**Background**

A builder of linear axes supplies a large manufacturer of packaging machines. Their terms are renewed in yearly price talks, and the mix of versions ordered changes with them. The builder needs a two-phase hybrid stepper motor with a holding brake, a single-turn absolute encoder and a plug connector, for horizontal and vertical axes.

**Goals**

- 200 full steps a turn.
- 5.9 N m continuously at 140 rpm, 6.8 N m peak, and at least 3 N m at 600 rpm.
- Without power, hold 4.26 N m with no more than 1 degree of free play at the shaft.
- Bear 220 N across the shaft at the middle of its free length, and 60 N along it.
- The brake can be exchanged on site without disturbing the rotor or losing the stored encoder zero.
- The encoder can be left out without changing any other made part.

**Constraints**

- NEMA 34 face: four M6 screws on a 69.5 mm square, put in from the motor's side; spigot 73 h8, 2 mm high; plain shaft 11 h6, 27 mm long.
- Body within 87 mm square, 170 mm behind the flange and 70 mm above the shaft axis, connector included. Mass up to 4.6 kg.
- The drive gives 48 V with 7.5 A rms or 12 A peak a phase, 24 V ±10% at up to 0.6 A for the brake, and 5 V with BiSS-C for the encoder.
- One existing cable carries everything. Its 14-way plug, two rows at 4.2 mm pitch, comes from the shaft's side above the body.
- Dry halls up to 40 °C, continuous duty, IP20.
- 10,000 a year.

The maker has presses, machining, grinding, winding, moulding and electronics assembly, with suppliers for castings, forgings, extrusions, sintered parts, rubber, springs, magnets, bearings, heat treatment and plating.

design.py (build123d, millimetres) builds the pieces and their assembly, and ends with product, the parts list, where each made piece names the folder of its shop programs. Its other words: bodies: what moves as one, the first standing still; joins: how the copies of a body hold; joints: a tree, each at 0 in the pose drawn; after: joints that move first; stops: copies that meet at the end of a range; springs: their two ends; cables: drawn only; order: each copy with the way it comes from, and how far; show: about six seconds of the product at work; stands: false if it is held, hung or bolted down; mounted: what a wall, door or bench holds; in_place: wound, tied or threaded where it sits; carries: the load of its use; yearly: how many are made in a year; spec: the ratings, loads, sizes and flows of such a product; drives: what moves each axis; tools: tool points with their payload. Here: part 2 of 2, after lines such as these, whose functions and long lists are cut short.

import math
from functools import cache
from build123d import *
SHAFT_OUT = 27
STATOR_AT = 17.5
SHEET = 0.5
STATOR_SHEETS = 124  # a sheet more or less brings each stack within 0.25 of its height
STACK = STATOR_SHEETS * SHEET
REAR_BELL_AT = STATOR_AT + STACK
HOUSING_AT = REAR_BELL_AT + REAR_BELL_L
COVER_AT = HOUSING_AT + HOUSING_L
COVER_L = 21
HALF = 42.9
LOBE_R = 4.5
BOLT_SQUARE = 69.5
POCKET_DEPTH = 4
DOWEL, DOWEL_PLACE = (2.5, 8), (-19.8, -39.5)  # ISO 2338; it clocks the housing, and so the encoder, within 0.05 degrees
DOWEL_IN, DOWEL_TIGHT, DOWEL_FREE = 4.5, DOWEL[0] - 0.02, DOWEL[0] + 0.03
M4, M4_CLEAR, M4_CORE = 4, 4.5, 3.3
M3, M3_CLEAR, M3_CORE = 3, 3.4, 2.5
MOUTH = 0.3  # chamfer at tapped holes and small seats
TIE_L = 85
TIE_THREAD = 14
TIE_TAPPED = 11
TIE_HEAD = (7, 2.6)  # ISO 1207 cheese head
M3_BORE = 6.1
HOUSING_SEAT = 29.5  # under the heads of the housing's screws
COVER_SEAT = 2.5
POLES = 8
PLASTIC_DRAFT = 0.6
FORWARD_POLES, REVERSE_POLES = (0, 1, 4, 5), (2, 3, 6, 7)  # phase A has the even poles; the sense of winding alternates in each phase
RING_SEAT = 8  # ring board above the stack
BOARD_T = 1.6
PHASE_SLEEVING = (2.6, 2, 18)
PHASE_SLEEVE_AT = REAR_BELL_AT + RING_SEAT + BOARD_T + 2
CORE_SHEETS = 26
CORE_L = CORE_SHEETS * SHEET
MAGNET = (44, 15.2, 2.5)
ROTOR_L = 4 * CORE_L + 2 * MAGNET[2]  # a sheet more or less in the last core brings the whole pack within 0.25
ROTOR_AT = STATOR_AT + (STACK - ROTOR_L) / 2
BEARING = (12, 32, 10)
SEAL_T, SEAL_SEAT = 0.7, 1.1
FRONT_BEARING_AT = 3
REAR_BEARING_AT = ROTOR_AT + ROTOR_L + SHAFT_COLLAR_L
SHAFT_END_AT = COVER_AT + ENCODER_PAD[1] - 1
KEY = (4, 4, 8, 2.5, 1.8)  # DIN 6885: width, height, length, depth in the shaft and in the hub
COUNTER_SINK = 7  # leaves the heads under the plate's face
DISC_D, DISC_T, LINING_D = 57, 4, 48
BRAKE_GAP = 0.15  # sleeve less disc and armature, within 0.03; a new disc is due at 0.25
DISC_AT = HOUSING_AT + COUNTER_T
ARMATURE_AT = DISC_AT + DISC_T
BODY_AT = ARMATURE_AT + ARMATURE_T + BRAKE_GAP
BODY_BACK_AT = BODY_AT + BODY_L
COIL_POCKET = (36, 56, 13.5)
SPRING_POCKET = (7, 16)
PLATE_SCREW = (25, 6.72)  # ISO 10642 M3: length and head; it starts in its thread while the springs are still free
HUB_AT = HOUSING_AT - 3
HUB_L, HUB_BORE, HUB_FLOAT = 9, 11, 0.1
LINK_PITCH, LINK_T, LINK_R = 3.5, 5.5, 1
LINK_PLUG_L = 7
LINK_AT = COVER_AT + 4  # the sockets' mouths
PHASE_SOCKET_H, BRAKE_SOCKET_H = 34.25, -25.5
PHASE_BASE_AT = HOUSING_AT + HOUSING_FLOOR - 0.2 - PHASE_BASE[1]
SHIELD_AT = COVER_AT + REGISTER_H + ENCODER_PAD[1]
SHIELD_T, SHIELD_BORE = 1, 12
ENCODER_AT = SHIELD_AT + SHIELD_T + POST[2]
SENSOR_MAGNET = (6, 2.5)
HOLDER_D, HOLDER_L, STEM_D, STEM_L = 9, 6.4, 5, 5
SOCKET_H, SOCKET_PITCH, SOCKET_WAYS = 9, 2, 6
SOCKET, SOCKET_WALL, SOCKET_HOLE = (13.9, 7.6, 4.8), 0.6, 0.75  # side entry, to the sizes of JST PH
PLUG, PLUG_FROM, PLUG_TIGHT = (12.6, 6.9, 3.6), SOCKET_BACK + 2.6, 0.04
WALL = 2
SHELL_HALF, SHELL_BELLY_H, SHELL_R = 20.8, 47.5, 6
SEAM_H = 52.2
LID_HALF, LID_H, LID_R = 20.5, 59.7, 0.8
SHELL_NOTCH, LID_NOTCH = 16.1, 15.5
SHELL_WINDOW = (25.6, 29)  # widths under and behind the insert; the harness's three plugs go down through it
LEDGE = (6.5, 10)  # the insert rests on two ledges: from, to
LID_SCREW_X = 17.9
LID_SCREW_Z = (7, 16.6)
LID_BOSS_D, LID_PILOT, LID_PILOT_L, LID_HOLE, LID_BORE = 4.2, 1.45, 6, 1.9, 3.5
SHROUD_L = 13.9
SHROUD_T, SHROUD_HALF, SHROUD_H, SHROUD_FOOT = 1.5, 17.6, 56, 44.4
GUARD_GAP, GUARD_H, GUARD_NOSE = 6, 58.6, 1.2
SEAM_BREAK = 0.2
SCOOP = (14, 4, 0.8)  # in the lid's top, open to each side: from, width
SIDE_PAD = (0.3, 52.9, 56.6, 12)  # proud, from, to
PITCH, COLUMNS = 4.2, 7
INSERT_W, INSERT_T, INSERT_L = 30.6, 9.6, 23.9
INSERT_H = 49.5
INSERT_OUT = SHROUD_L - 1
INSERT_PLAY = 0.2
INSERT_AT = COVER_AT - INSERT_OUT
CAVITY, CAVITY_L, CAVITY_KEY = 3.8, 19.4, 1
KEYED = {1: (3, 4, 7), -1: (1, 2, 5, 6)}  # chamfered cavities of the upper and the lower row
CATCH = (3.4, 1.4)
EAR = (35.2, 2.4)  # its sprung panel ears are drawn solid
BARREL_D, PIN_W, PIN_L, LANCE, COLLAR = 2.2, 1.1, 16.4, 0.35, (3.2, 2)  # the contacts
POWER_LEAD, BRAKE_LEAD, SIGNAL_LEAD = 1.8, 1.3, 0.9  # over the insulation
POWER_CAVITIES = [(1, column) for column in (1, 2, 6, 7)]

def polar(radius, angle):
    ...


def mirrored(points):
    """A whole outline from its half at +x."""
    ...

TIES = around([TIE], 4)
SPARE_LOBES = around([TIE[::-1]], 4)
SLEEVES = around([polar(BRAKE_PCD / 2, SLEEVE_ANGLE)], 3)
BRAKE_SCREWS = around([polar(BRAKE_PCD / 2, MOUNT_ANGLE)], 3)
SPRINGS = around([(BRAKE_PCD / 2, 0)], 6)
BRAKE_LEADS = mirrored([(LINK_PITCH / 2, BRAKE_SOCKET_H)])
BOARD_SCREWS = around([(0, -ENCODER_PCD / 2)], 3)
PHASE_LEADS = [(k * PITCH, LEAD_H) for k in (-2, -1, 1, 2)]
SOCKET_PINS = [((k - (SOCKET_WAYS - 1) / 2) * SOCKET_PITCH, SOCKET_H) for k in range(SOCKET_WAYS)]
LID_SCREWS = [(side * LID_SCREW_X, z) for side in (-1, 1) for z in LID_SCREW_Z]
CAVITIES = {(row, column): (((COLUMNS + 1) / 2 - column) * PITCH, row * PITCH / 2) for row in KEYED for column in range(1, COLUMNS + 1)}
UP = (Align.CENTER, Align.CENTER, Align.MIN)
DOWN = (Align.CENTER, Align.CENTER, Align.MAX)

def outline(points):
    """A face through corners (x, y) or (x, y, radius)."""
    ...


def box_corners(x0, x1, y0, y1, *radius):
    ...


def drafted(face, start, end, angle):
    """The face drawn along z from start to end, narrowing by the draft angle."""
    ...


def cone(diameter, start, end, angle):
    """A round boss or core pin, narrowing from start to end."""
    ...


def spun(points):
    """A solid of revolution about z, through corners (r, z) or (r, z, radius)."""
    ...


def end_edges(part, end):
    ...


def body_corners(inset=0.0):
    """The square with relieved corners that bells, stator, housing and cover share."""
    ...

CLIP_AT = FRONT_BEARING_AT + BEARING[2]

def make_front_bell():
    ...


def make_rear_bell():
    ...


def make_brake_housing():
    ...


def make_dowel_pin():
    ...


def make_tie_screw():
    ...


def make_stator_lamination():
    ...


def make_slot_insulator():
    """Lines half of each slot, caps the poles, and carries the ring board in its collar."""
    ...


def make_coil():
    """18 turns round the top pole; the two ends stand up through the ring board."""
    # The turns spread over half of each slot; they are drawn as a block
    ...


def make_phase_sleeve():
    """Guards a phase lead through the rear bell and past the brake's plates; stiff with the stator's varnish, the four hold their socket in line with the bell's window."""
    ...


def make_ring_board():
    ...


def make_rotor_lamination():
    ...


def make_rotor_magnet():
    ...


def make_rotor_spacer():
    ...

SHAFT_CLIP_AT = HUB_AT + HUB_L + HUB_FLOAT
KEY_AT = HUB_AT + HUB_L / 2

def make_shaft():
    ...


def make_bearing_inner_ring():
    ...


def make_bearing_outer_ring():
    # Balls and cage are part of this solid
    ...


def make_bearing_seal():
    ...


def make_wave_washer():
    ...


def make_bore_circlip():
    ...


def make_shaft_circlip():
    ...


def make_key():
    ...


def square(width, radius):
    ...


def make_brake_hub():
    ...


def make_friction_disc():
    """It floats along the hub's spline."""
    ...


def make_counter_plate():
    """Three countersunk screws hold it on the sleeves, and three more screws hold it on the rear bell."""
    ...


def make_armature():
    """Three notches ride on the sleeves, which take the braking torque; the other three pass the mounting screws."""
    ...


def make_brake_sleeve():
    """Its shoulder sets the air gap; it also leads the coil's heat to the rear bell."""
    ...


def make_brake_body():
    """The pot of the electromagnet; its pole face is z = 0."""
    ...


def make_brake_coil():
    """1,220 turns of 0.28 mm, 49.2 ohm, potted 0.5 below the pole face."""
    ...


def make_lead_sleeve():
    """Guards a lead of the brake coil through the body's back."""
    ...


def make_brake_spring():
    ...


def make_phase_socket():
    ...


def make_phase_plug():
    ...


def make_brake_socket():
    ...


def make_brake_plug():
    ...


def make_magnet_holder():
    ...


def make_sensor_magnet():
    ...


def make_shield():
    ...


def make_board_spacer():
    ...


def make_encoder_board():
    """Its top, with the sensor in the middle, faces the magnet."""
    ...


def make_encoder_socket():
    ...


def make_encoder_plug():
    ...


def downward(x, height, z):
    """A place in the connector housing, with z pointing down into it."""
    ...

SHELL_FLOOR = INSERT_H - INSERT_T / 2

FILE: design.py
def shell_room():
    """What the slide forms: the hollow of the connector's lower shell, its notch, window and ledges, and the screws' pilots."""
    inner, floor = LID_HALF - WALL + 0.2, HALF
    side = [(inner - 3.4, floor), (inner - 0.2, SHELL_BELLY_H - 1.5, 2), (inner, SEAM_H)]
    depth = SEAM_H - floor
    narrow, wide, step = SHELL_WINDOW[0] / 2, SHELL_WINDOW[1] / 2, LEDGE[1] + 0.8
    window = mirrored([(narrow, WALL + 0.4, 0.7), (narrow, step, 0.5), (wide, step, 0.7), (wide, COVER_L - WALL - 0.2, 0.7)])
    with BuildPart() as room:
        extrude(outline(mirrored(side)), amount=COVER_L)
        with Locations(downward(0, SEAM_H, 0)):
            add(drafted(outline(box_corners(-HALF, HALF, WALL, COVER_L - WALL + 0.1)), 0, depth, PLASTIC_DRAFT), mode=Mode.INTERSECT)
            add(drafted(outline(box_corners(-SHELL_NOTCH, SHELL_NOTCH, -1, WALL + 1)), 0, SEAM_H - SHELL_FLOOR, 1))
            add(drafted(outline(window), depth - 1, depth + WALL + 1, 3))
            for side in (-1, 1):
                add(drafted(outline(box_corners(side * (narrow + 0.3), side * LID_SCREW_X, *LEDGE)), depth, SEAM_H - SHELL_FLOOR, 1), mode=Mode.SUBTRACT)
        with Locations([downward(x, SEAM_H, z) for x, z in LID_SCREWS]):
            add(cone(LID_BOSS_D + 0.2, depth, 0, PLASTIC_DRAFT), mode=Mode.SUBTRACT)
            add(cone(LID_PILOT + 0.05, 0, LID_PILOT_L, PLASTIC_DRAFT))
    return room.part


def cover_room():
    """What the core forms."""
    with BuildPart() as room:
        add(drafted(outline(body_corners(WALL)), 0, COVER_L - WALL, PLASTIC_DRAFT))
        with Locations(TIES):
            add(cone(2 * LOBE_R - 0.6, COVER_L, 0, PLASTIC_DRAFT), mode=Mode.SUBTRACT)
        with Locations(TIES):
            add(cone(M3_CLEAR + 0.1, 0, COVER_SEAT, 1))
    return room.part


def cover_outside():
    """What the cavity forms."""
    under = math.sqrt(SHELL_R**2 - (SHELL_BELLY_H - HALF + 1) ** 2)
    with BuildSketch() as shell:
        with BuildLine():
            foot, belly, seam = (SHELL_HALF - SHELL_R + under, HALF - 1), (SHELL_HALF, SHELL_BELLY_H), (LID_HALF, SEAM_H + 1)
            Line((0, HALF - 1), foot)
            arc = RadiusArc(foot, belly, -SHELL_R)
            top = TangentArc(belly, seam, tangent=arc % 1)
            Line(top @ 1, (0, seam[1]))
            mirror(about=Plane.YZ)
        make_face()
    with BuildPart() as cover:
        add(drafted(shell.face(), 0, COVER_L, PLASTIC_DRAFT))
        fillet(end_edges(cover.part, 0), LID_R)
        add(drafted(outline(body_corners()), 0, COVER_L, PLASTIC_DRAFT))
        split(bisect_by=Plane.XZ.offset(-SEAM_H), keep=Keep.TOP)
        fillet(end_edges(cover.part, -1).filter_by(lambda e: e.center().Y < SEAM_H - 0.1), LID_R)
        with Locations(TIES):
            add(cone(M3_BORE + 0.2, COVER_L, COVER_SEAT, PLASTIC_DRAFT), mode=Mode.SUBTRACT)
    return cover.part


def make_cover():
    """The rear cup, with the lower shell of the connector on top."""
    with BuildPart() as cover:
        add(cover_outside())
        add([cover_room(), shell_room()], mode=Mode.SUBTRACT)
    return cover.part


# The lid is built with z up from the seam and y toward the shaft's tip, from the cover's front.
LID_T = LID_H - SEAM_H
LID_PARTING = SIDE_PAD[1] - SEAM_H
LID_SEAT = 3  # leaves two diameters of full thread in the cover
SHROUD_SIDE = [(0.2, SHROUD_FOOT - SEAM_H - 1), (0.05, 0), (-0.5, 0), (-0.5, LID_T), (SHROUD_L - 2 * GUARD_NOSE, LID_T), (SHROUD_L - 0.1, GUARD_H - SEAM_H - GUARD_NOSE), (SHROUD_L, LID_PARTING), (SHROUD_L - 0.2, SHROUD_FOOT - SEAM_H - 1)]


def make_connector_lid():
    """Upper shell, with the shroud round the insert and two ribs that guard the latch."""
    roof, foot, guard, over = SHROUD_H - SEAM_H, SHROUD_FOOT - SEAM_H, GUARD_H - SEAM_H, SHELL_FLOOR + INSERT_T + INSERT_PLAY - SEAM_H
    gap, leg = GUARD_GAP / 2, SHROUD_HALF - SHROUD_T
    section = [
        (gap + 0.05, guard, 0.6), (gap, roof - SHROUD_T, 1.5), (leg - 0.1, roof - SHROUD_T), (leg, foot, 0.4), (SHROUD_HALF - 0.15, foot, 0.4),
        (SHROUD_HALF, LID_PARTING), (SHROUD_HALF - 0.05, roof, 1.3), (gap + SHROUD_T, roof, 0.5), (gap + SHROUD_T - 0.05, guard, 0.6),
    ]
    with BuildPart() as wing:
        extrude(Plane.XZ * outline(section), amount=SHROUD_L + 1, both=True)
        extrude(Plane.YZ * outline(SHROUD_SIDE), amount=HALF, mode=Mode.INTERSECT)
    plan = outline(box_corners(-LID_HALF, LID_HALF, -COVER_L, 0, LID_R + 0.2))
    screws = [(x, -z) for x, z in LID_SCREWS]
    with BuildPart() as lid:
        add(drafted(plan, 0, LID_T, 1))
        fillet(end_edges(lid.part, -1), LID_R)
        chamfer(end_edges(lid.part, 0), SEAM_BREAK)
        with Locations(mirrored([(LID_HALF, -sum(LID_SCREW_Z) / 2, LID_T)])):
            scoop = box_corners(SCOOP[0] - LID_HALF, LID_HALF - SCOOP[0], -SCOOP[1] / 2, SCOOP[1] / 2, SCOOP[1] / 2 - 0.1)
            add(drafted(outline(scoop), 0, -SCOOP[2], 10), mode=Mode.SUBTRACT)
        with Locations((0, -COVER_L / 2, LID_PARTING)):
            add(drafted(outline(box_corners(-LID_HALF - SIDE_PAD[0], LID_HALF + SIDE_PAD[0], -SIDE_PAD[3] / 2, SIDE_PAD[3] / 2)), 0, SIDE_PAD[2] - SIDE_PAD[1], PLASTIC_DRAFT))
        add(drafted(outline(box_corners(WALL - LID_HALF, LID_HALF - WALL, WALL - COVER_L, -WALL, LID_R)), 0, LID_T - WALL, 1), mode=Mode.SUBTRACT)
        with Locations((0, -WALL / 2, 0)):
            Box(2 * LID_NOTCH, 2 * WALL, over, align=UP, mode=Mode.SUBTRACT)
        add([wing.part, wing.part.mirror(Plane.YZ)])
        with Locations(screws):
            add(cone(LID_BOSS_D + 0.7, LID_T - WALL, LID_SEAT - 1, PLASTIC_DRAFT))
            add(cone(LID_BOSS_D + 0.1, LID_SEAT - 1, 0, 1))
            add([cone(LID_BORE + 0.1, LID_T, LID_SEAT, 1), cone(LID_HOLE + 0.1, 0, LID_SEAT, 1)], mode=Mode.SUBTRACT)
        rib = box_corners(2 - INSERT_W / 2, INSERT_W / 2 - 2, -LEDGE[1], 1.2 - LEDGE[1])  # holds the insert down
        add(drafted(outline(rib), LID_T - WALL, over, 1))
        with Locations(mirrored([(LID_HALF - WALL - 0.4, -sum(LID_SCREW_Z) / 2)])):  # tongues that locate it in the lower shell
            add(drafted(outline(box_corners(-0.55, 0.55, -2, 2)), LID_T - WALL, -1.5, PLASTIC_DRAFT))
    return lid.part


def make_insert():
    """Mini-Fit Jr. plug housing; its ears lie between the front wall and the screw bosses."""
    half, key = CAVITY / 2, CAVITY_KEY
    shapes = {False: outline(square(CAVITY, 0.15)), True: outline(mirrored([(half - key, -half), (half, key - half), (half, half, 0.15)]))}
    notch = outline([(-1.05, -INSERT_T / 2), (1.05, -INSERT_T / 2), (0, 1 - INSERT_T / 2)])
    ramp = outline([(INSERT_T / 2, 1), (INSERT_T / 2 + CATCH[1], 3.5), (INSERT_T / 2 + CATCH[1], 4.5), (INSERT_T / 2, 4.5)])
    with BuildPart() as insert:
        Box(INSERT_W, INSERT_T, INSERT_L, align=UP)
        with Locations((0, 0.8, INSERT_OUT + WALL + INSERT_PLAY)):
            Box(EAR[0], INSERT_T - 3, EAR[1], align=UP)
        extrude(Plane.YZ * ramp, amount=CATCH[0] / 2, both=True)
        for (row, column), place in CAVITIES.items():
            extrude(Pos(*place) * shapes[column in KEYED[row]], amount=CAVITY_L, mode=Mode.SUBTRACT)
        for column in KEYED[-1][::2]:
            extrude(Pos(CAVITIES[-1, column][0] - PITCH / 2, 0) * notch, amount=INSERT_OUT, mode=Mode.SUBTRACT)
        with Locations([(x, y, INSERT_L) for x, y in CAVITIES.values()]):
            CounterBoreHole(BARREL_D / 2, COLLAR[0] / 2, COLLAR[1])
    return insert.part


def crimp_contact(wire):
    """Two lances spring out in front of the cavity's floor, and a collar stops it behind; its barrel closes on that wire."""
    barrel = INSERT_L - CAVITY_L
    lances = outline(mirrored([(BARREL_D / 2 + LANCE, 0), (PIN_W / 2, -3)]))
    with BuildPart() as contact:
        Cylinder(BARREL_D / 2 - 0.05, barrel - COLLAR[1], align=UP)
        with Locations((0, 0, barrel)):
            Cylinder(COLLAR[0] / 2 - 0.05, COLLAR[1], align=DOWN)
        Box(PIN_W, PIN_W, PIN_L, align=DOWN)
        chamfer(end_edges(contact.part, 0), 0.3)
        extrude(Plane.XZ * lances, amount=0.3, both=True)
        with Locations((0, 0, barrel)):
            Hole(wire / 2, COLLAR[1] - 0.5)
    return contact.part


def make_contact():
    return crimp_contact(POWER_LEAD)


def make_signal_contact():
    return crimp_contact(BRAKE_LEAD)


# Standard screws: the head bears on z = 0, and the shank points to -z


def socket_screw(d, length, head, key):
    """ISO 4762."""
    with BuildPart() as screw:
        add(spun([(0, d), (0.45 * head, d), (head / 2, 0.9 * d), (head / 2, 0), (d / 2, 0), (d / 2, 0.12 * d - length), (0.38 * d, -length), (0, -length)]))
        with BuildSketch(Plane.XY.offset(d)):
            RegularPolygon(key / 2, 6, major_radius=False)
        extrude(amount=-0.55 * d, mode=Mode.SUBTRACT)
    return screw.part


def make_plate_screw():
    """ISO 10642; the top of its head is z = 0."""
    length, head = PLATE_SCREW
    with BuildPart() as screw:
        add(spun([(0, 0), (head / 2, 0), (M3 / 2, (M3 - head) / 2), (M3 / 2, MOUTH - length), (M3 / 2 - MOUTH, -length), (0, -length)]))
        with BuildSketch():
            RegularPolygon(1, 6, major_radius=False)
        extrude(amount=-1.3, mode=Mode.SUBTRACT)
    return screw.part


def make_lid_screw():
    d, length, head, high = 1.7, 8, 3.2, 1.4
    with BuildPart() as screw:
        add(spun([(0, high), (head / 2, high, 0.7), (head / 2, 0), (d / 2, 0), (d / 2, 1.36 - length), (0.15, -length), (0, -length)]))
        with BuildSketch(Plane.XY.offset(high)):
            Rectangle(1.7, 0.4)
            Rectangle(0.4, 1.7)
        extrude(amount=-0.8, mode=Mode.SUBTRACT)
    return screw.part


def at(station, x=0.0, y=0.0):
    """The place of a piece at this station."""
    return Location(Plane((0, station, HALF), x_dir=(-1, 0, 0), z_dir=(0, 1, 0))) * Pos(x, y, 0)


def point(station, x=0.0, y=0.0):
    return [round(v, 3) for v in at(station, x, y).position]


OVER = Rot(0, 180, 0)
MAGNETS_AT = [ROTOR_AT + CORE_L, ROTOR_AT + 3 * CORE_L + MAGNET[2]]
# The two magnets face opposite ways, so the cores are north, south, south, north; the south ones are turned over.
CORES = [(ROTOR_AT, Rot()), (MAGNETS_AT[0] + MAGNET[2], OVER), (MAGNETS_AT[1] - CORE_L, OVER), (MAGNETS_AT[1] + MAGNET[2], Rot())]
BEARINGS_AT = (FRONT_BEARING_AT, REAR_BEARING_AT)
PLUG_PLACE = at(ENCODER_AT + BOARD_T + SOCKET_WALL, 0, PLUG_FROM)
CONTACT_PLACE = at(INSERT_AT + CAVITY_L, 0, INSERT_H)
LID_PLACE = at(COVER_AT, 0, SEAM_H) * Rot(-90, 0, 0)

if __name__ == "__main__":
    tie_screw, stator_lamination, slot_insulator, coil = make_tie_screw(), make_stator_lamination(), make_slot_insulator(), make_coil()
    rotor_lamination, rotor_magnet = make_rotor_lamination(), make_rotor_magnet()
    inner_ring, outer_ring, seal = make_bearing_inner_ring(), make_bearing_outer_ring(), make_bearing_seal()
    sleeve, spring, spacer, contact, lid_screw = make_brake_sleeve(), make_brake_spring(), make_board_spacer(), make_contact(), make_lid_screw()
    lead_sleeve, phase_sleeve, signal_contact, plate_screw = make_lead_sleeve(), make_phase_sleeve(), make_signal_contact(), make_plate_screw()
    brake_screw, housing_screw = socket_screw(M3, 8, 5.5, 2.5), socket_screw(M3, 35, 5.5, 2.5)
    cover_screw, board_screw = socket_screw(M3, 8, 5.5, 2.5), socket_screw(M3, 12, 5.5, 2.5)
    assembly = Compound(children=[
        at(0) * make_front_bell(),  # Front bell-1
        at(REAR_BELL_AT) * make_rear_bell(),  # Rear bell-1
        *[at(POCKET_DEPTH - TIE_HEAD[1], *p) * Rot(0, 0, 90) * tie_screw for p in TIES],  # Tie screw
        *[at(STATOR_AT + k * SHEET) * stator_lamination for k in range(STATOR_SHEETS)],  # Stator lamination
        at(STATOR_AT) * OVER * slot_insulator,  # Slot insulator-1
        at(REAR_BELL_AT) * slot_insulator,  # Slot insulator-2
        *[at(STATOR_AT + STACK / 2) * Rot(0, 0, 360 * k / POLES) * coil for k in FORWARD_POLES],  # Coil
        *[at(STATOR_AT + STACK / 2) * Rot(0, 0, 360 * k / POLES) * coil for k in REVERSE_POLES],  # Reverse coil
        at(REAR_BELL_AT + RING_SEAT) * make_ring_board(),  # Ring board-1
        *[at(PHASE_SLEEVE_AT, *p) * phase_sleeve for p in PHASE_LEADS],  # Phase sleeve
        at(LINK_AT, 0, PHASE_SOCKET_H) * make_phase_socket(),  # Phase socket-1
        at(0) * make_shaft(),  # Shaft-1
        *[at(start + (k + 0.5) * SHEET) * side * rotor_lamination for start, side in CORES for k in range(CORE_SHEETS)],  # Rotor lamination
        *[at(station) * rotor_magnet for station in MAGNETS_AT],  # Rotor magnet
        at(ROTOR_AT + ROTOR_L) * make_rotor_spacer(),  # Rotor spacer-1
        *[at(station) * inner_ring for station in BEARINGS_AT],  # Bearing inner ring
        *[at(station) * outer_ring for station in BEARINGS_AT],  # Bearing outer ring
        *[at(station + z) * seal for station in BEARINGS_AT for z in (SEAL_SEAT - SEAL_T, BEARING[2] - SEAL_SEAT)],  # Bearing seal
        at(CLIP_AT) * make_bore_circlip(),  # Bore circlip-1
        at(REAR_BEARING_AT + BEARING[2]) * make_wave_washer(),  # Wave washer-1
        at(KEY_AT, 0, HUB_BORE / 2 - KEY[3]) * Rot(-90, 0, 90) * make_key(),  # Key-1
        at(HUB_AT) * make_brake_hub(),  # Brake hub-1
        at(SHAFT_CLIP_AT) * make_shaft_circlip(),  # Shaft circlip-1
        at(HOUSING_AT) * make_counter_plate(),  # Counter plate-1
        at(DISC_AT + DISC_T / 2) * make_friction_disc(),  # Friction disc-1
        at(ARMATURE_AT) * make_armature(),  # Armature-1
        *[at(DISC_AT, *p) * sleeve for p in SLEEVES],  # Brake sleeve
        *[at(HOUSING_AT + (COUNTER_SINK - PLATE_SCREW[1]) / 2, *p) * OVER * plate_screw for p in SLEEVES],  # Plate screw
        at(BODY_AT) * make_brake_body(),  # Brake body-1
        at(BODY_AT + 0.5) * make_brake_coil(),  # Brake coil-1
        *[at(BODY_AT + COIL_POCKET[2], *p) * lead_sleeve for p in BRAKE_LEADS],  # Lead sleeve
        at(LINK_AT, 0, BRAKE_SOCKET_H) * make_brake_socket(),  # Brake socket-1
        *[at(BODY_AT - BRAKE_GAP, *p) * spring for p in SPRINGS],  # Brake spring
        *[at(DISC_AT, *p) * brake_screw for p in BRAKE_SCREWS],  # Brake screw
        at(HOUSING_AT - DOWEL_IN, *DOWEL_PLACE) * make_dowel_pin(),  # Dowel pin-1
        at(HOUSING_AT) * make_brake_housing(),  # Brake housing-1
        *[at(HOUSING_AT + HOUSING_SEAT, *p) * housing_screw for p in SPARE_LOBES],  # Housing screw
        at(SHAFT_END_AT) * make_magnet_holder(),  # Magnet holder-1
        at(SHAFT_END_AT + HOLDER_L - SENSOR_MAGNET[1]) * make_sensor_magnet(),  # Encoder magnet-1
        at(SHIELD_AT) * make_shield(),  # Shield-1
        *[at(SHIELD_AT + SHIELD_T, *p) * spacer for p in BOARD_SCREWS],  # Board spacer
        at(ENCODER_AT + BOARD_T) * OVER * make_encoder_board(),  # Encoder board-1
        *[at(ENCODER_AT + BOARD_T, *p) * board_screw for p in BOARD_SCREWS],  # Board screw
        at(ENCODER_AT + BOARD_T) * make_encoder_socket(),  # Encoder socket-1
        PLUG_PLACE * make_encoder_plug(),  # Encoder plug-1
        at(LINK_AT, 0, PHASE_SOCKET_H) * make_phase_plug(),  # Phase plug-1
        at(LINK_AT, 0, BRAKE_SOCKET_H) * make_brake_plug(),  # Brake plug-1
        at(COVER_AT) * make_cover(),  # Cover-1
        *[at(COVER_AT + COVER_SEAT, *p) * cover_screw for p in TIES],  # Cover screw
        at(INSERT_AT, 0, INSERT_H) * make_insert(),  # Connector insert-1
        *[CONTACT_PLACE * Pos(*CAVITIES[cavity]) * contact for cavity in POWER_CAVITIES],  # Contact
        *[CONTACT_PLACE * Pos(*p) * signal_contact for cavity, p in CAVITIES.items() if cavity not in POWER_CAVITIES],  # Signal contact
        LID_PLACE * make_connector_lid(),  # Connector lid-1
        *[LID_PLACE * Pos(x, -z, LID_SEAT) * lid_screw for x, z in LID_SCREWS],  # Lid screw
    ])


def copies(name, count):
    return [f"{name}-{k + 1}" for k in range(count)]


def put(names, way, travel=40, **more):
    return {"put": [names] if isinstance(names, str) else names, "from": way, "travel": travel, **more}


def lead(d, colour, *way):
    """A wire through (station, x, y, direction)."""
    return {"d": d, "finish": f"{colour} plastic", "through": [["frame", point(station, x, y), heading] for station, x, y, heading in way]}


FRONT, REAR, TOP = [0, -1, 0], [0, 1, 0], [0, 0, 1]
INSERT_END = INSERT_AT + INSERT_L
UPPER_ROW, LOWER_ROW = INSERT_H + PITCH / 2, INSERT_H - PITCH / 2
PLUG_AT, PLUG_TOP = ENCODER_AT + BOARD_T + SOCKET[2] / 2, PLUG_FROM + PLUG[1]


LINK_END = LINK_AT + LINK_PLUG_L
POWER_BEND, SIGNAL_BEND = 6, 3.6
POWER_AT, SIGNAL_AT = INSERT_END + POWER_BEND, INSERT_END + SIGNAL_BEND  # the harness's slack lies in two layers behind the encoder
PHASE_WAYS = [(k - (len(PHASE_LEADS) - 1) / 2) * LINK_PITCH for k in range(len(PHASE_LEADS))]
PHASE_COLOURS, BRAKE_COLOURS = ("blue", "black", "green", "red"), ("brown", "white")


def laid(station, side, *way):
    """Points (x, y, angle from +x) of a lead across the cover's floor; side -1 mirrors them."""
    return [(station, math.copysign(1, side) * x, y, [round(-math.copysign(1, side) * polar(1, angle)[0], 3), 0, round(polar(1, angle)[1], 3)]) for x, y, angle in way]


def loop(middle, radius, low, high):
    """Down, round a half circle, and up again."""
    return [(middle - radius, low, -90), (middle, low - radius, 0), (middle + radius, low, 90), (middle + radius, high, 90)]


def stator_lead(colour, start, x):
    """From the ring board through its sleeve to the phase socket."""
    return lead(POWER_LEAD, colour, (REAR_BELL_AT + RING_SEAT + BOARD_T, *start, REAR), (PHASE_SLEEVE_AT + PHASE_SLEEVING[2], *start, REAR), (PHASE_BASE_AT, x, PHASE_SOCKET_H, REAR))


def phase_lead(colour, x):
    """From the phase plug round a loop of slack, up through the cover's window and forward into the upper row."""
    outer = abs(x) < LINK_PITCH
    column, fan = (2 + outer) * PITCH, polar(POWER_BEND, -60)
    way = [(abs(x) + fan[0], PHASE_SOCKET_H + fan[1], -60), *loop(16, POWER_BEND + 2.5 * outer, 13, 21), (column, HALF - 1, 90), (column, UPPER_ROW - POWER_BEND, 90)]
    return lead(POWER_LEAD, colour, (LINK_END, x, PHASE_SOCKET_H, REAR), *laid(POWER_AT, x, *way), (INSERT_END, math.copysign(column, x), UPPER_ROW, FRONT))


def brake_lead(colour, x):
    """From the brake plug round a loop to the side, and up the middle into the upper row."""
    low, bend = BRAKE_SOCKET_H, 5
    way = [(abs(x) + POWER_BEND, low, 0), (24, low, 0), (24 + bend, low + bend, 90), (24, low + 2 * bend, 180), (1 + bend, low + 2 * bend, 180), (1, low + 3 * bend, 90), (1, PHASE_SOCKET_H, 90), (PITCH, UPPER_ROW - POWER_BEND, 90)]
    return lead(BRAKE_LEAD, colour, (LINK_END, x, low, REAR), *laid(POWER_AT, x, *way), (INSERT_END, math.copysign(PITCH, x), UPPER_ROW, FRONT))


def encoder_lead(colour, x):
    """From the encoder plug over an arch, round a loop, and up into the lower row."""
    column, arch = (abs(x) + SOCKET_PITCH / 2) / SOCKET_PITCH * PITCH, 8.5
    way = [(arch, PLUG_TOP + arch - abs(x), 0), (2 * arch - abs(x), PLUG_TOP, -90), *loop(2 * arch + 2.5, abs(x) + 2.5, 11, 18), (column, LOWER_ROW - SIGNAL_BEND, 90)]
    return lead(SIGNAL_LEAD, colour, (PLUG_AT, x, PLUG_TOP, TOP), *laid(SIGNAL_AT, x, *way), (INSERT_END, math.copysign(column, x), LOWER_ROW, FRONT))


STATOR, ROTOR = copies("Stator lamination", STATOR_SHEETS), copies("Rotor lamination", 4 * CORE_SHEETS)
ROTOR_STACK = ROTOR[:CORE_SHEETS] + ["Rotor magnet-1"] + ROTOR[CORE_SHEETS : 3 * CORE_SHEETS] + ["Rotor magnet-2"] + ROTOR[3 * CORE_SHEETS :]
COILS = copies("Coil", len(FORWARD_POLES)) + copies("Reverse coil", len(REVERSE_POLES))
CONTACTS = copies("Contact", len(POWER_CAVITIES)) + copies("Signal contact", len(CAVITIES) - len(POWER_CAVITIES))
BRAKE_SPRINGS, BRAKE_SLEEVES = copies("Brake spring", len(SPRINGS)), copies("Brake sleeve", len(SLEEVES))
LINK = "3.5 pitch, keyed, glass-filled polyamide, 125 C"
WINDING = "stator coil of enamelled copper wire 1.0 mm, 18 turns, 0.066 ohm, 12 A peak, class B"
BALL_BEARING = "ball bearing 6201-2RS C3, 12 x 32 x 10"
CAST, BLACK = "#d6d6d6 aluminium", "#202020 plastic"


def bearing(k):
    return [f"Bearing inner ring-{k}", f"Bearing outer ring-{k}", f"Bearing seal-{2 * k - 1}", f"Bearing seal-{2 * k}"]


def made(name, material, finish, **more):
    return {name: {"folder": name.lower().replace(" ", "_"), "material": material, "finish": finish, **more}}


def bought(name, unit, material, finish, grams, **more):
    return {name: {"bought": unit, "material": material, "finish": finish, "grams": grams, **more}}


def tapped(d, pitch, places, start, end):
    return [{"male": False, "d": d, "pitch": pitch, "from": [x, y, start], "to": [x, y, end]} for x, y in places]


product = {
    "name": "Hybrid stepper motor 87 mm with holding brake",
    "yearly": 10000,
    "pieces": {
        **made("Front bell", "aluminium A380", CAST),
        **made("Rear bell", "aluminium A380", CAST, threads=tapped(M4, 0.7, TIES, 0, TIE_TAPPED)),
        **made("Brake housing", "aluminium A380", CAST),
        **made("Tie screw", "cold-heading steel C10C", "zinc steel", threads=[{"male": True, "d": M4, "pitch": 0.7, "from": [0, 0, TIE_HEAD[1] + TIE_L - TIE_THREAD], "to": [0, 0, TIE_HEAD[1] + TIE_L]}]),
        **made("Stator lamination", "electrical steel M400-50A", "black paint"),
        **made("Slot insulator", "PA6", "white plastic"),
        # Only the wire is bought: the maker winds these coils on the poles, and the brake's on a former
        **bought("Coil", f"{WINDING}, wound clockwise", "copper", "copper", 21),
        **bought("Reverse coil", f"{WINDING}, wound anticlockwise", "copper", "copper", 21),
        **made("Ring board", "FR4", "green plastic"),
        **bought("Phase sleeve", "insulating sleeving, coated glass braid, class F, 2 x 2.6 x 18", "fabric", "white fabric", 0.06),
        **bought("Phase socket", f"wire-to-wire connector socket, 4-way, 14 A, with crimp contacts for 1 mm2, {LINK}", "PA6-GF30", "white plastic", 2),
        **bought("Phase plug", f"wire-to-wire connector plug, 4-way, 14 A, with crimp contacts for 1 mm2, {LINK}", "PA6-GF30", "white plastic", 1.4),
        **made("Shaft", "stainless steel 303", "stainless steel"),
        **made("Rotor lamination", "electrical steel M400-50A", "bright steel"),
        **bought("Rotor magnet", "ring magnet 44 x 15.2 x 2.5, neodymium N35SH, oriented along, supplied unmagnetised", "neodymium", "nickel", 25),
        **made("Rotor spacer", "aluminium 6061-T6", "aluminium"),
        **bought("Bearing inner ring", BALL_BEARING, "bearing steel 100Cr6", "bright steel", 9),
        **bought("Bearing outer ring", BALL_BEARING, "bearing steel 100Cr6", "bright steel", 27),
        **bought("Bearing seal", BALL_BEARING, "rubber NBR", "black rubber", 0.5),
        **bought("Bore circlip", "bore circlip DIN 472 32 x 1.2, groove 33.7 x 1.3", "spring steel", "blackened spring steel", 2.3),
        **bought("Wave washer", "wave spring washer for bearing 6201, 31.6 x 26.4 x 0.4, 70 N", "spring steel", "bright steel", 0.7, flexible=True),
        **bought("Key", "parallel key DIN6885 A 4 x 4 x 8, steel C45", "steel C45", "bright steel", 0.9),
        **made("Brake hub", "sintered steel", "grey steel"),
        **bought("Shaft circlip", "shaft circlip DIN 471 10 x 1, groove 9.6 x 1.1", "spring steel", "blackened spring steel", 0.4),
        **made("Counter plate", "steel DC01", "grey steel"),
        **made("Friction disc", "bakelite", "#5a4632 plastic"),  # a phenolic-bonded lining for holding brakes, with a static friction of 0.4
        **made("Armature", "mild steel S235", "grey steel"),
        **made("Brake sleeve", "brass C360", "brass"),
        "Plate screw": {"bought": "ISO10642 M3x25"},
        **made("Brake body", "free-cutting steel 11SMnPb30", "zinc steel"),
        **bought("Brake coil", "brake coil of enamelled copper wire 0.28 mm, 24 V 12 W, class F, potted", "copper", "copper", 106),
        **bought("Lead sleeve", "insulating sleeving, coated glass braid, class F, 1.5 x 2.4 x 5", "fabric", "white fabric", 0.02),
        **bought("Brake socket", f"connector socket with solder pins, 2-way, 4 A, {LINK}", "PA6-GF30", "white plastic", 0.4),
        **bought("Brake plug", f"connector plug, 2-way, 4 A, with crimp contacts for 0.25 mm2, {LINK}", "PA6-GF30", "white plastic", 0.7),
        **made("Brake spring", "stainless steel 304", "stainless steel"),
        "Brake screw": {"bought": "ISO4762 M3x8"},
        "Dowel pin": {"bought": "ISO2338 2.5x8"},
        "Housing screw": {"bought": "ISO4762 M3x35"},
        **made("Magnet holder", "brass C360", "brass"),
        **bought("Encoder magnet", "disc magnet 6 x 2.5, magnetised across, neodymium N35SH", "neodymium", "nickel", 0.5),
        **made("Shield", "steel DC01", "zinc steel"),

        **bought("Board spacer", "aluminium round spacer M3 x 5, plain, outside 6", "aluminium", "aluminium", 0.3),
        **made("Encoder board", "FR4", "green plastic"),
        "Board screw": {"bought": "ISO4762 M3x12"},
        **bought("Encoder socket", "wire-to-board connector socket, side entry, 2.0 pitch, 6-way, 2 A, high-temperature polyamide, 125 C", "PA6-GF30", "white plastic", 0.4),
        **bought("Encoder plug", "wire-to-board connector plug, 2.0 pitch, 6-way, 2 A, with crimp contacts for 0.14 mm2, high-temperature polyamide, 125 C", "PA6-GF30", "white plastic", 0.3),
        **made("Cover", "PA6-GF30 V0", BLACK),
        "Cover screw": {"bought": "ISO4762 M3x8", "finish": "blackened steel"},
        **bought("Connector insert", "Mini-Fit Jr. connector plug housing, 14-way, 4.2 pitch", "PA6", BLACK, 3),
        **bought("Contact", "Mini-Fit Plus crimp terminal, male, AWG 16, for 1 to 1.3 mm2, 13 A", "brass C260", "#303030 metal", 0.2),
        **bought("Signal contact", "Mini-Fit Jr. crimp terminal, male, AWG 22-28, for 0.08 to 0.34 mm2", "brass C260", "#303030 metal", 0.15),
        **made("Connector lid", "PA6-GF30 V0", BLACK),
        "Lid screw": {"bought": "TAPPING 1.7x8", "finish": "blackened steel"},
    },
    "bodies": {
        "frame": ["Front bell-1"],
        "rotor": ["Shaft-1", *ROTOR_STACK, "Rotor spacer-1", *copies("Bearing inner ring", 2), "Key-1", "Brake hub-1", "Shaft circlip-1", "Friction disc-1", "Magnet holder-1", "Encoder magnet-1"],
        "armature": ["Armature-1"],
    },
    "joins": [
        *[[a, b, "glue"] for a, b in zip(STATOR, STATOR[1:])],  # baked bonding varnish in place of interlocks
        *[[name, "Shaft-1", "glue"] for name in [*ROTOR, "Rotor spacer-1"]],  # hot-cured epoxy; the tabs carry the torque
        *[[a, b, "glue"] for a, b in zip(ROTOR_STACK, ROTOR_STACK[1:]) if "magnet" in a + b],
        *[[name, insulator, "glue"] for name in COILS for insulator in copies("Slot insulator", 2)],  # impregnating varnish
        ["Slot insulator-1", STATOR[0], "glue"],
        ["Slot insulator-2", STATOR[-1], "glue"],
        *[[name, "Ring board-1", "solder"] for name in COILS],
        *[[name, "Shaft-1", "press"] for name in copies("Bearing inner ring", 2) + ["Key-1"]],
        ["Brake hub-1", "Shaft-1", "glue"],  # retaining compound, which takes up the key's play
        *[[name, "Brake body-1", "press"] for name in BRAKE_SLEEVES],
        ["Dowel pin-1", "Rear bell-1", "press"],
        ["Bore circlip-1", "Front bell-1", "snap"],
        ["Shaft circlip-1", "Shaft-1", "snap"],
        ["Brake coil-1", "Brake body-1", "glue"],  # potting resin, which holds the leads' sleeves and socket too
        *[[name, "Brake body-1", "glue"] for name in [*copies("Lead sleeve", 2), "Brake socket-1"]],
        ["Phase plug-1", "Phase socket-1", "snap"],
        ["Brake plug-1", "Brake socket-1", "snap"],
        ["Magnet holder-1", "Shaft-1", "glue"],
        ["Encoder magnet-1", "Magnet holder-1", "glue"],
        ["Encoder socket-1", "Encoder board-1", "solder"],
        ["Encoder plug-1", "Encoder socket-1", "press"],  # held by its friction lock and contacts
        *[[name, "Connector insert-1", "snap"] for name in CONTACTS],
    ],
    "joints": [
        {"name": "shaft", "type": "hinge", "on": "frame", "moves": "rotor", "at": point(0), "axis": REAR, "after": {"brake": BRAKE_GAP}},
        {"name": "brake", "type": "slide", "on": "frame", "moves": "armature", "at": point(ARMATURE_AT), "axis": REAR, "range": [0, BRAKE_GAP]},
    ],
    "stops": [
        {"joint": "brake", "at": 0, "between": ["Armature-1", "Friction disc-1"]},
        {"joint": "brake", "at": BRAKE_GAP, "between": ["Armature-1", "Brake body-1"]},
    ],
    "springs": [{"copy": name, "from": ["frame", point(BODY_AT + SPRING_POCKET[1], *p)], "to": ["armature", point(BODY_AT - BRAKE_GAP, *p)]} for name, p in zip(BRAKE_SPRINGS, SPRINGS)],
    # Shaft: 200 steps a turn. Teeth, magnets and 72 turns a phase give 6.5 N m with 7.5 A rms at 140 rpm, on 25 V, and 7.0 with 12 A peak.
    # At rest they hold 6.9 N m where one phase alone carries the 12 A, and 7.5 with 8.2 A in both. A phase has 0.286 ohm, 2.7 mH and 55 mV/rpm.
    # Brake: 6 x 54 N x 2 faces x 26.3 mm x 0.4 = 6.8 N m. The rated 4.26 need a friction of 0.25, or 0.29 with springs 10% weak and 3% relaxed.
    # Its magnet pulls with 890 N cold, and with 450 N at 120 C, 21.6 V and the worn gap of 0.25, against 325 N of springs, 358 at most.
    # Closed, it leaves the shaft 0.4 degrees of play in the spline, and 0.35 more in the armature's notches.
    "drives": [
        {"joint": "shaft", "by": [STATOR[STATOR_SHEETS // 2], ROTOR[2 * CORE_SHEETS]], "rated": 5.9, "peak": 6.8, "speed": 3600, "brake": True},
    ],
    "tools": [{"on": "Shaft-1", "at": point(-SHAFT_OUT / 2), "payload_kg": 22}],
    # Rails, all from the external drive through the 14-way connector:
    #   phases A and B, 48 V, 7.5 A rated and 12 A peak: two H-bridges, four leads of 1 mm2 through the phase plug to the ring board, four coils in series each
    #   brake, 24 V, 0.49 A: the drive's brake output with its varistor, two leads of 0.25 mm2 through the brake plug to the coil
    #   encoder, 5 V, 0.1 A, with clock and data pairs of BiSS-C: six leads of 0.14 mm2 to the plug on the encoder board
    # The middle column of contacts is spare. Fuses and stop circuit are the drive's: it cuts phases and brake, and the springs hold the shaft.
    # All leads have ETFE insulation, for 150 C. The harness's loops let the cover stand 45 off while its three plugs go in or come out.
    "cables": [
        *[stator_lead(*way) for way in zip(PHASE_COLOURS, PHASE_LEADS, PHASE_WAYS)],
        *[phase_lead(*way) for way in zip(PHASE_COLOURS, PHASE_WAYS)],
        *[lead(BRAKE_LEAD, colour, (BODY_AT + COIL_POCKET[2], *p, REAR), (BODY_BACK_AT, *p, REAR)) for colour, p in zip(BRAKE_COLOURS, BRAKE_LEADS)],
        *[brake_lead(colour, x) for colour, (x, _) in zip(BRAKE_COLOURS, BRAKE_LEADS)],
        *[encoder_lead(colour, x) for colour, (x, _) in zip(("grey", "orange", "green", "yellow", "black", "red"), SOCKET_PINS)],
    ],
    "order": [
        # The stack is bonded and its outside painted; once it is wound and varnished, its bore is honed and washed.
        {"group": "stator", "steps": [
            {"put": STATOR[:1]},
            *[put(name, REAR, 5) for name in STATOR[1:]],
            put("Slot insulator-1", FRONT),
            put("Slot insulator-2", REAR),
            *[{"put": [name], "in_place": "wound"} for name in COILS],
            put("Ring board-1", REAR, 10),
            put(copies("Phase sleeve", len(PHASE_LEADS)), REAR, 10),
        ]},
        # The pack is bonded against the collar, ground between the shaft's centres and washed, all unmagnetised.
        # Only then one pulse through two opposed coils magnetises both rings, and the bearing goes on.
        {"group": "rotor", "steps": [
            {"put": ["Shaft-1"]},
            *[put(name, REAR, 115) for name in [*ROTOR_STACK, "Rotor spacer-1"]],
            put(bearing(2), REAR, 50),
            put("Key-1", TOP, 10),
        ]},
        # The brake is built on its back, pole face up. A splined mandrel centres the disc as it closes; then gap, release and torque are tried.
        {"group": "brake", "steps": [
            {"put": ["Brake body-1"]},
            put("Brake coil-1", FRONT, 20),
            put(copies("Lead sleeve", 2), REAR, 10),
            put("Brake socket-1", REAR, 10),
            put(BRAKE_SLEEVES, FRONT, 10),
            put(BRAKE_SPRINGS, FRONT, 25),
            put("Armature-1", FRONT, 15),
            put("Friction disc-1", FRONT, 15),
            put("Counter plate-1", FRONT, 15),
            put(copies("Plate screw", 3), FRONT, 30),
        ]},
        {"group": "encoder", "steps": [{"put": ["Encoder board-1"]}, put("Encoder socket-1", REAR, 10)]},
        # The harness is crimped on the bench; its three plugs go down through the cover's window ahead of the insert.
        {"group": "connector", "steps": [{"put": ["Connector insert-1"]}, put(CONTACTS, REAR, 25)]},
        {"group": "cover", "steps": [{"put": ["Cover-1"]}, put("@connector", TOP, 15), put("Connector lid-1", TOP, 20), put(copies("Lid screw", 4), TOP, 15)]},
        {"put": ["Front bell-1"]},
        put(bearing(1), REAR, 20),
        put("Bore circlip-1", REAR, 10),
        put("@rotor", REAR, 50),
        # The shaft stands between centres, and a guide clocks stator and bells by their flats and keeps the bore off the rotor until the pilots are pressed home.
        put("@stator", REAR, 130),
        put("Wave washer-1", REAR),
        put("Rear bell-1", REAR, 60),
        put(copies("Tie screw", 4), FRONT, 90),
        put("Dowel pin-1", REAR, 10),
        put("Brake hub-1", REAR),
        put("Shaft circlip-1", REAR, 30),
        put("@brake", REAR),
        put(copies("Brake screw", 3), REAR),
        put("Phase socket-1", TOP, 5),  # crimped to the stator's leads, it has come through the rear bell's window
        put("Brake housing-1", REAR),
        put(copies("Housing screw", 4), REAR),
        put("Magnet holder-1", REAR, 10),
        put("Encoder magnet-1", REAR, 10),
        put("Shield-1", REAR, 10),
        put(copies("Board spacer", 3), REAR, 10),
        put("@encoder", REAR, 10),
        put(copies("Board screw", 3), REAR, 20),
        put("Encoder plug-1", TOP, 10),
        put(["Phase plug-1", "Brake plug-1"], REAR, 10),
        put("@cover", REAR, 45),
        put(copies("Cover screw", 4), REAR, 30),
    ],
    "show": [
        {"move": {"brake": BRAKE_GAP}, "seconds": 0.5},
        {"move": {"shaft": 90}, "seconds": 0.8},
        {"move": {"shaft": 180}, "seconds": 0.8},
        {"move": {"shaft": 1080}, "seconds": 2, "steady": True},
        {"move": {"shaft": 720}, "seconds": 1.4},
        {"move": {"brake": 0}, "seconds": 0.5},
    ],
    "carries": [{"on": ["Shaft-1"], "newtons": 220}],
    "stands": False,
    "mounted": ["Front bell-1"],
    "spec": {
        "size": [2 * HALF, SHAFT_OUT + COVER_AT + COVER_L, HALF + LID_H],
        "grams": 4150,
        "volts": 48,
        "work": [{"drive": "brake", "by": "motor", "out": "brake", "travel": BRAKE_GAP, "rated": 450}],
        "ip": 20,
        "mates": [["Front bell-1", f"holes {BOLT_SQUARE}"]],
        "loads": [{"on": "Shaft-1", "newtons": 60, "way": REAR, "at": point(-SHAFT_OUT)}, {"joint": "shaft", "newton_metres": 6.8}],
    },
}
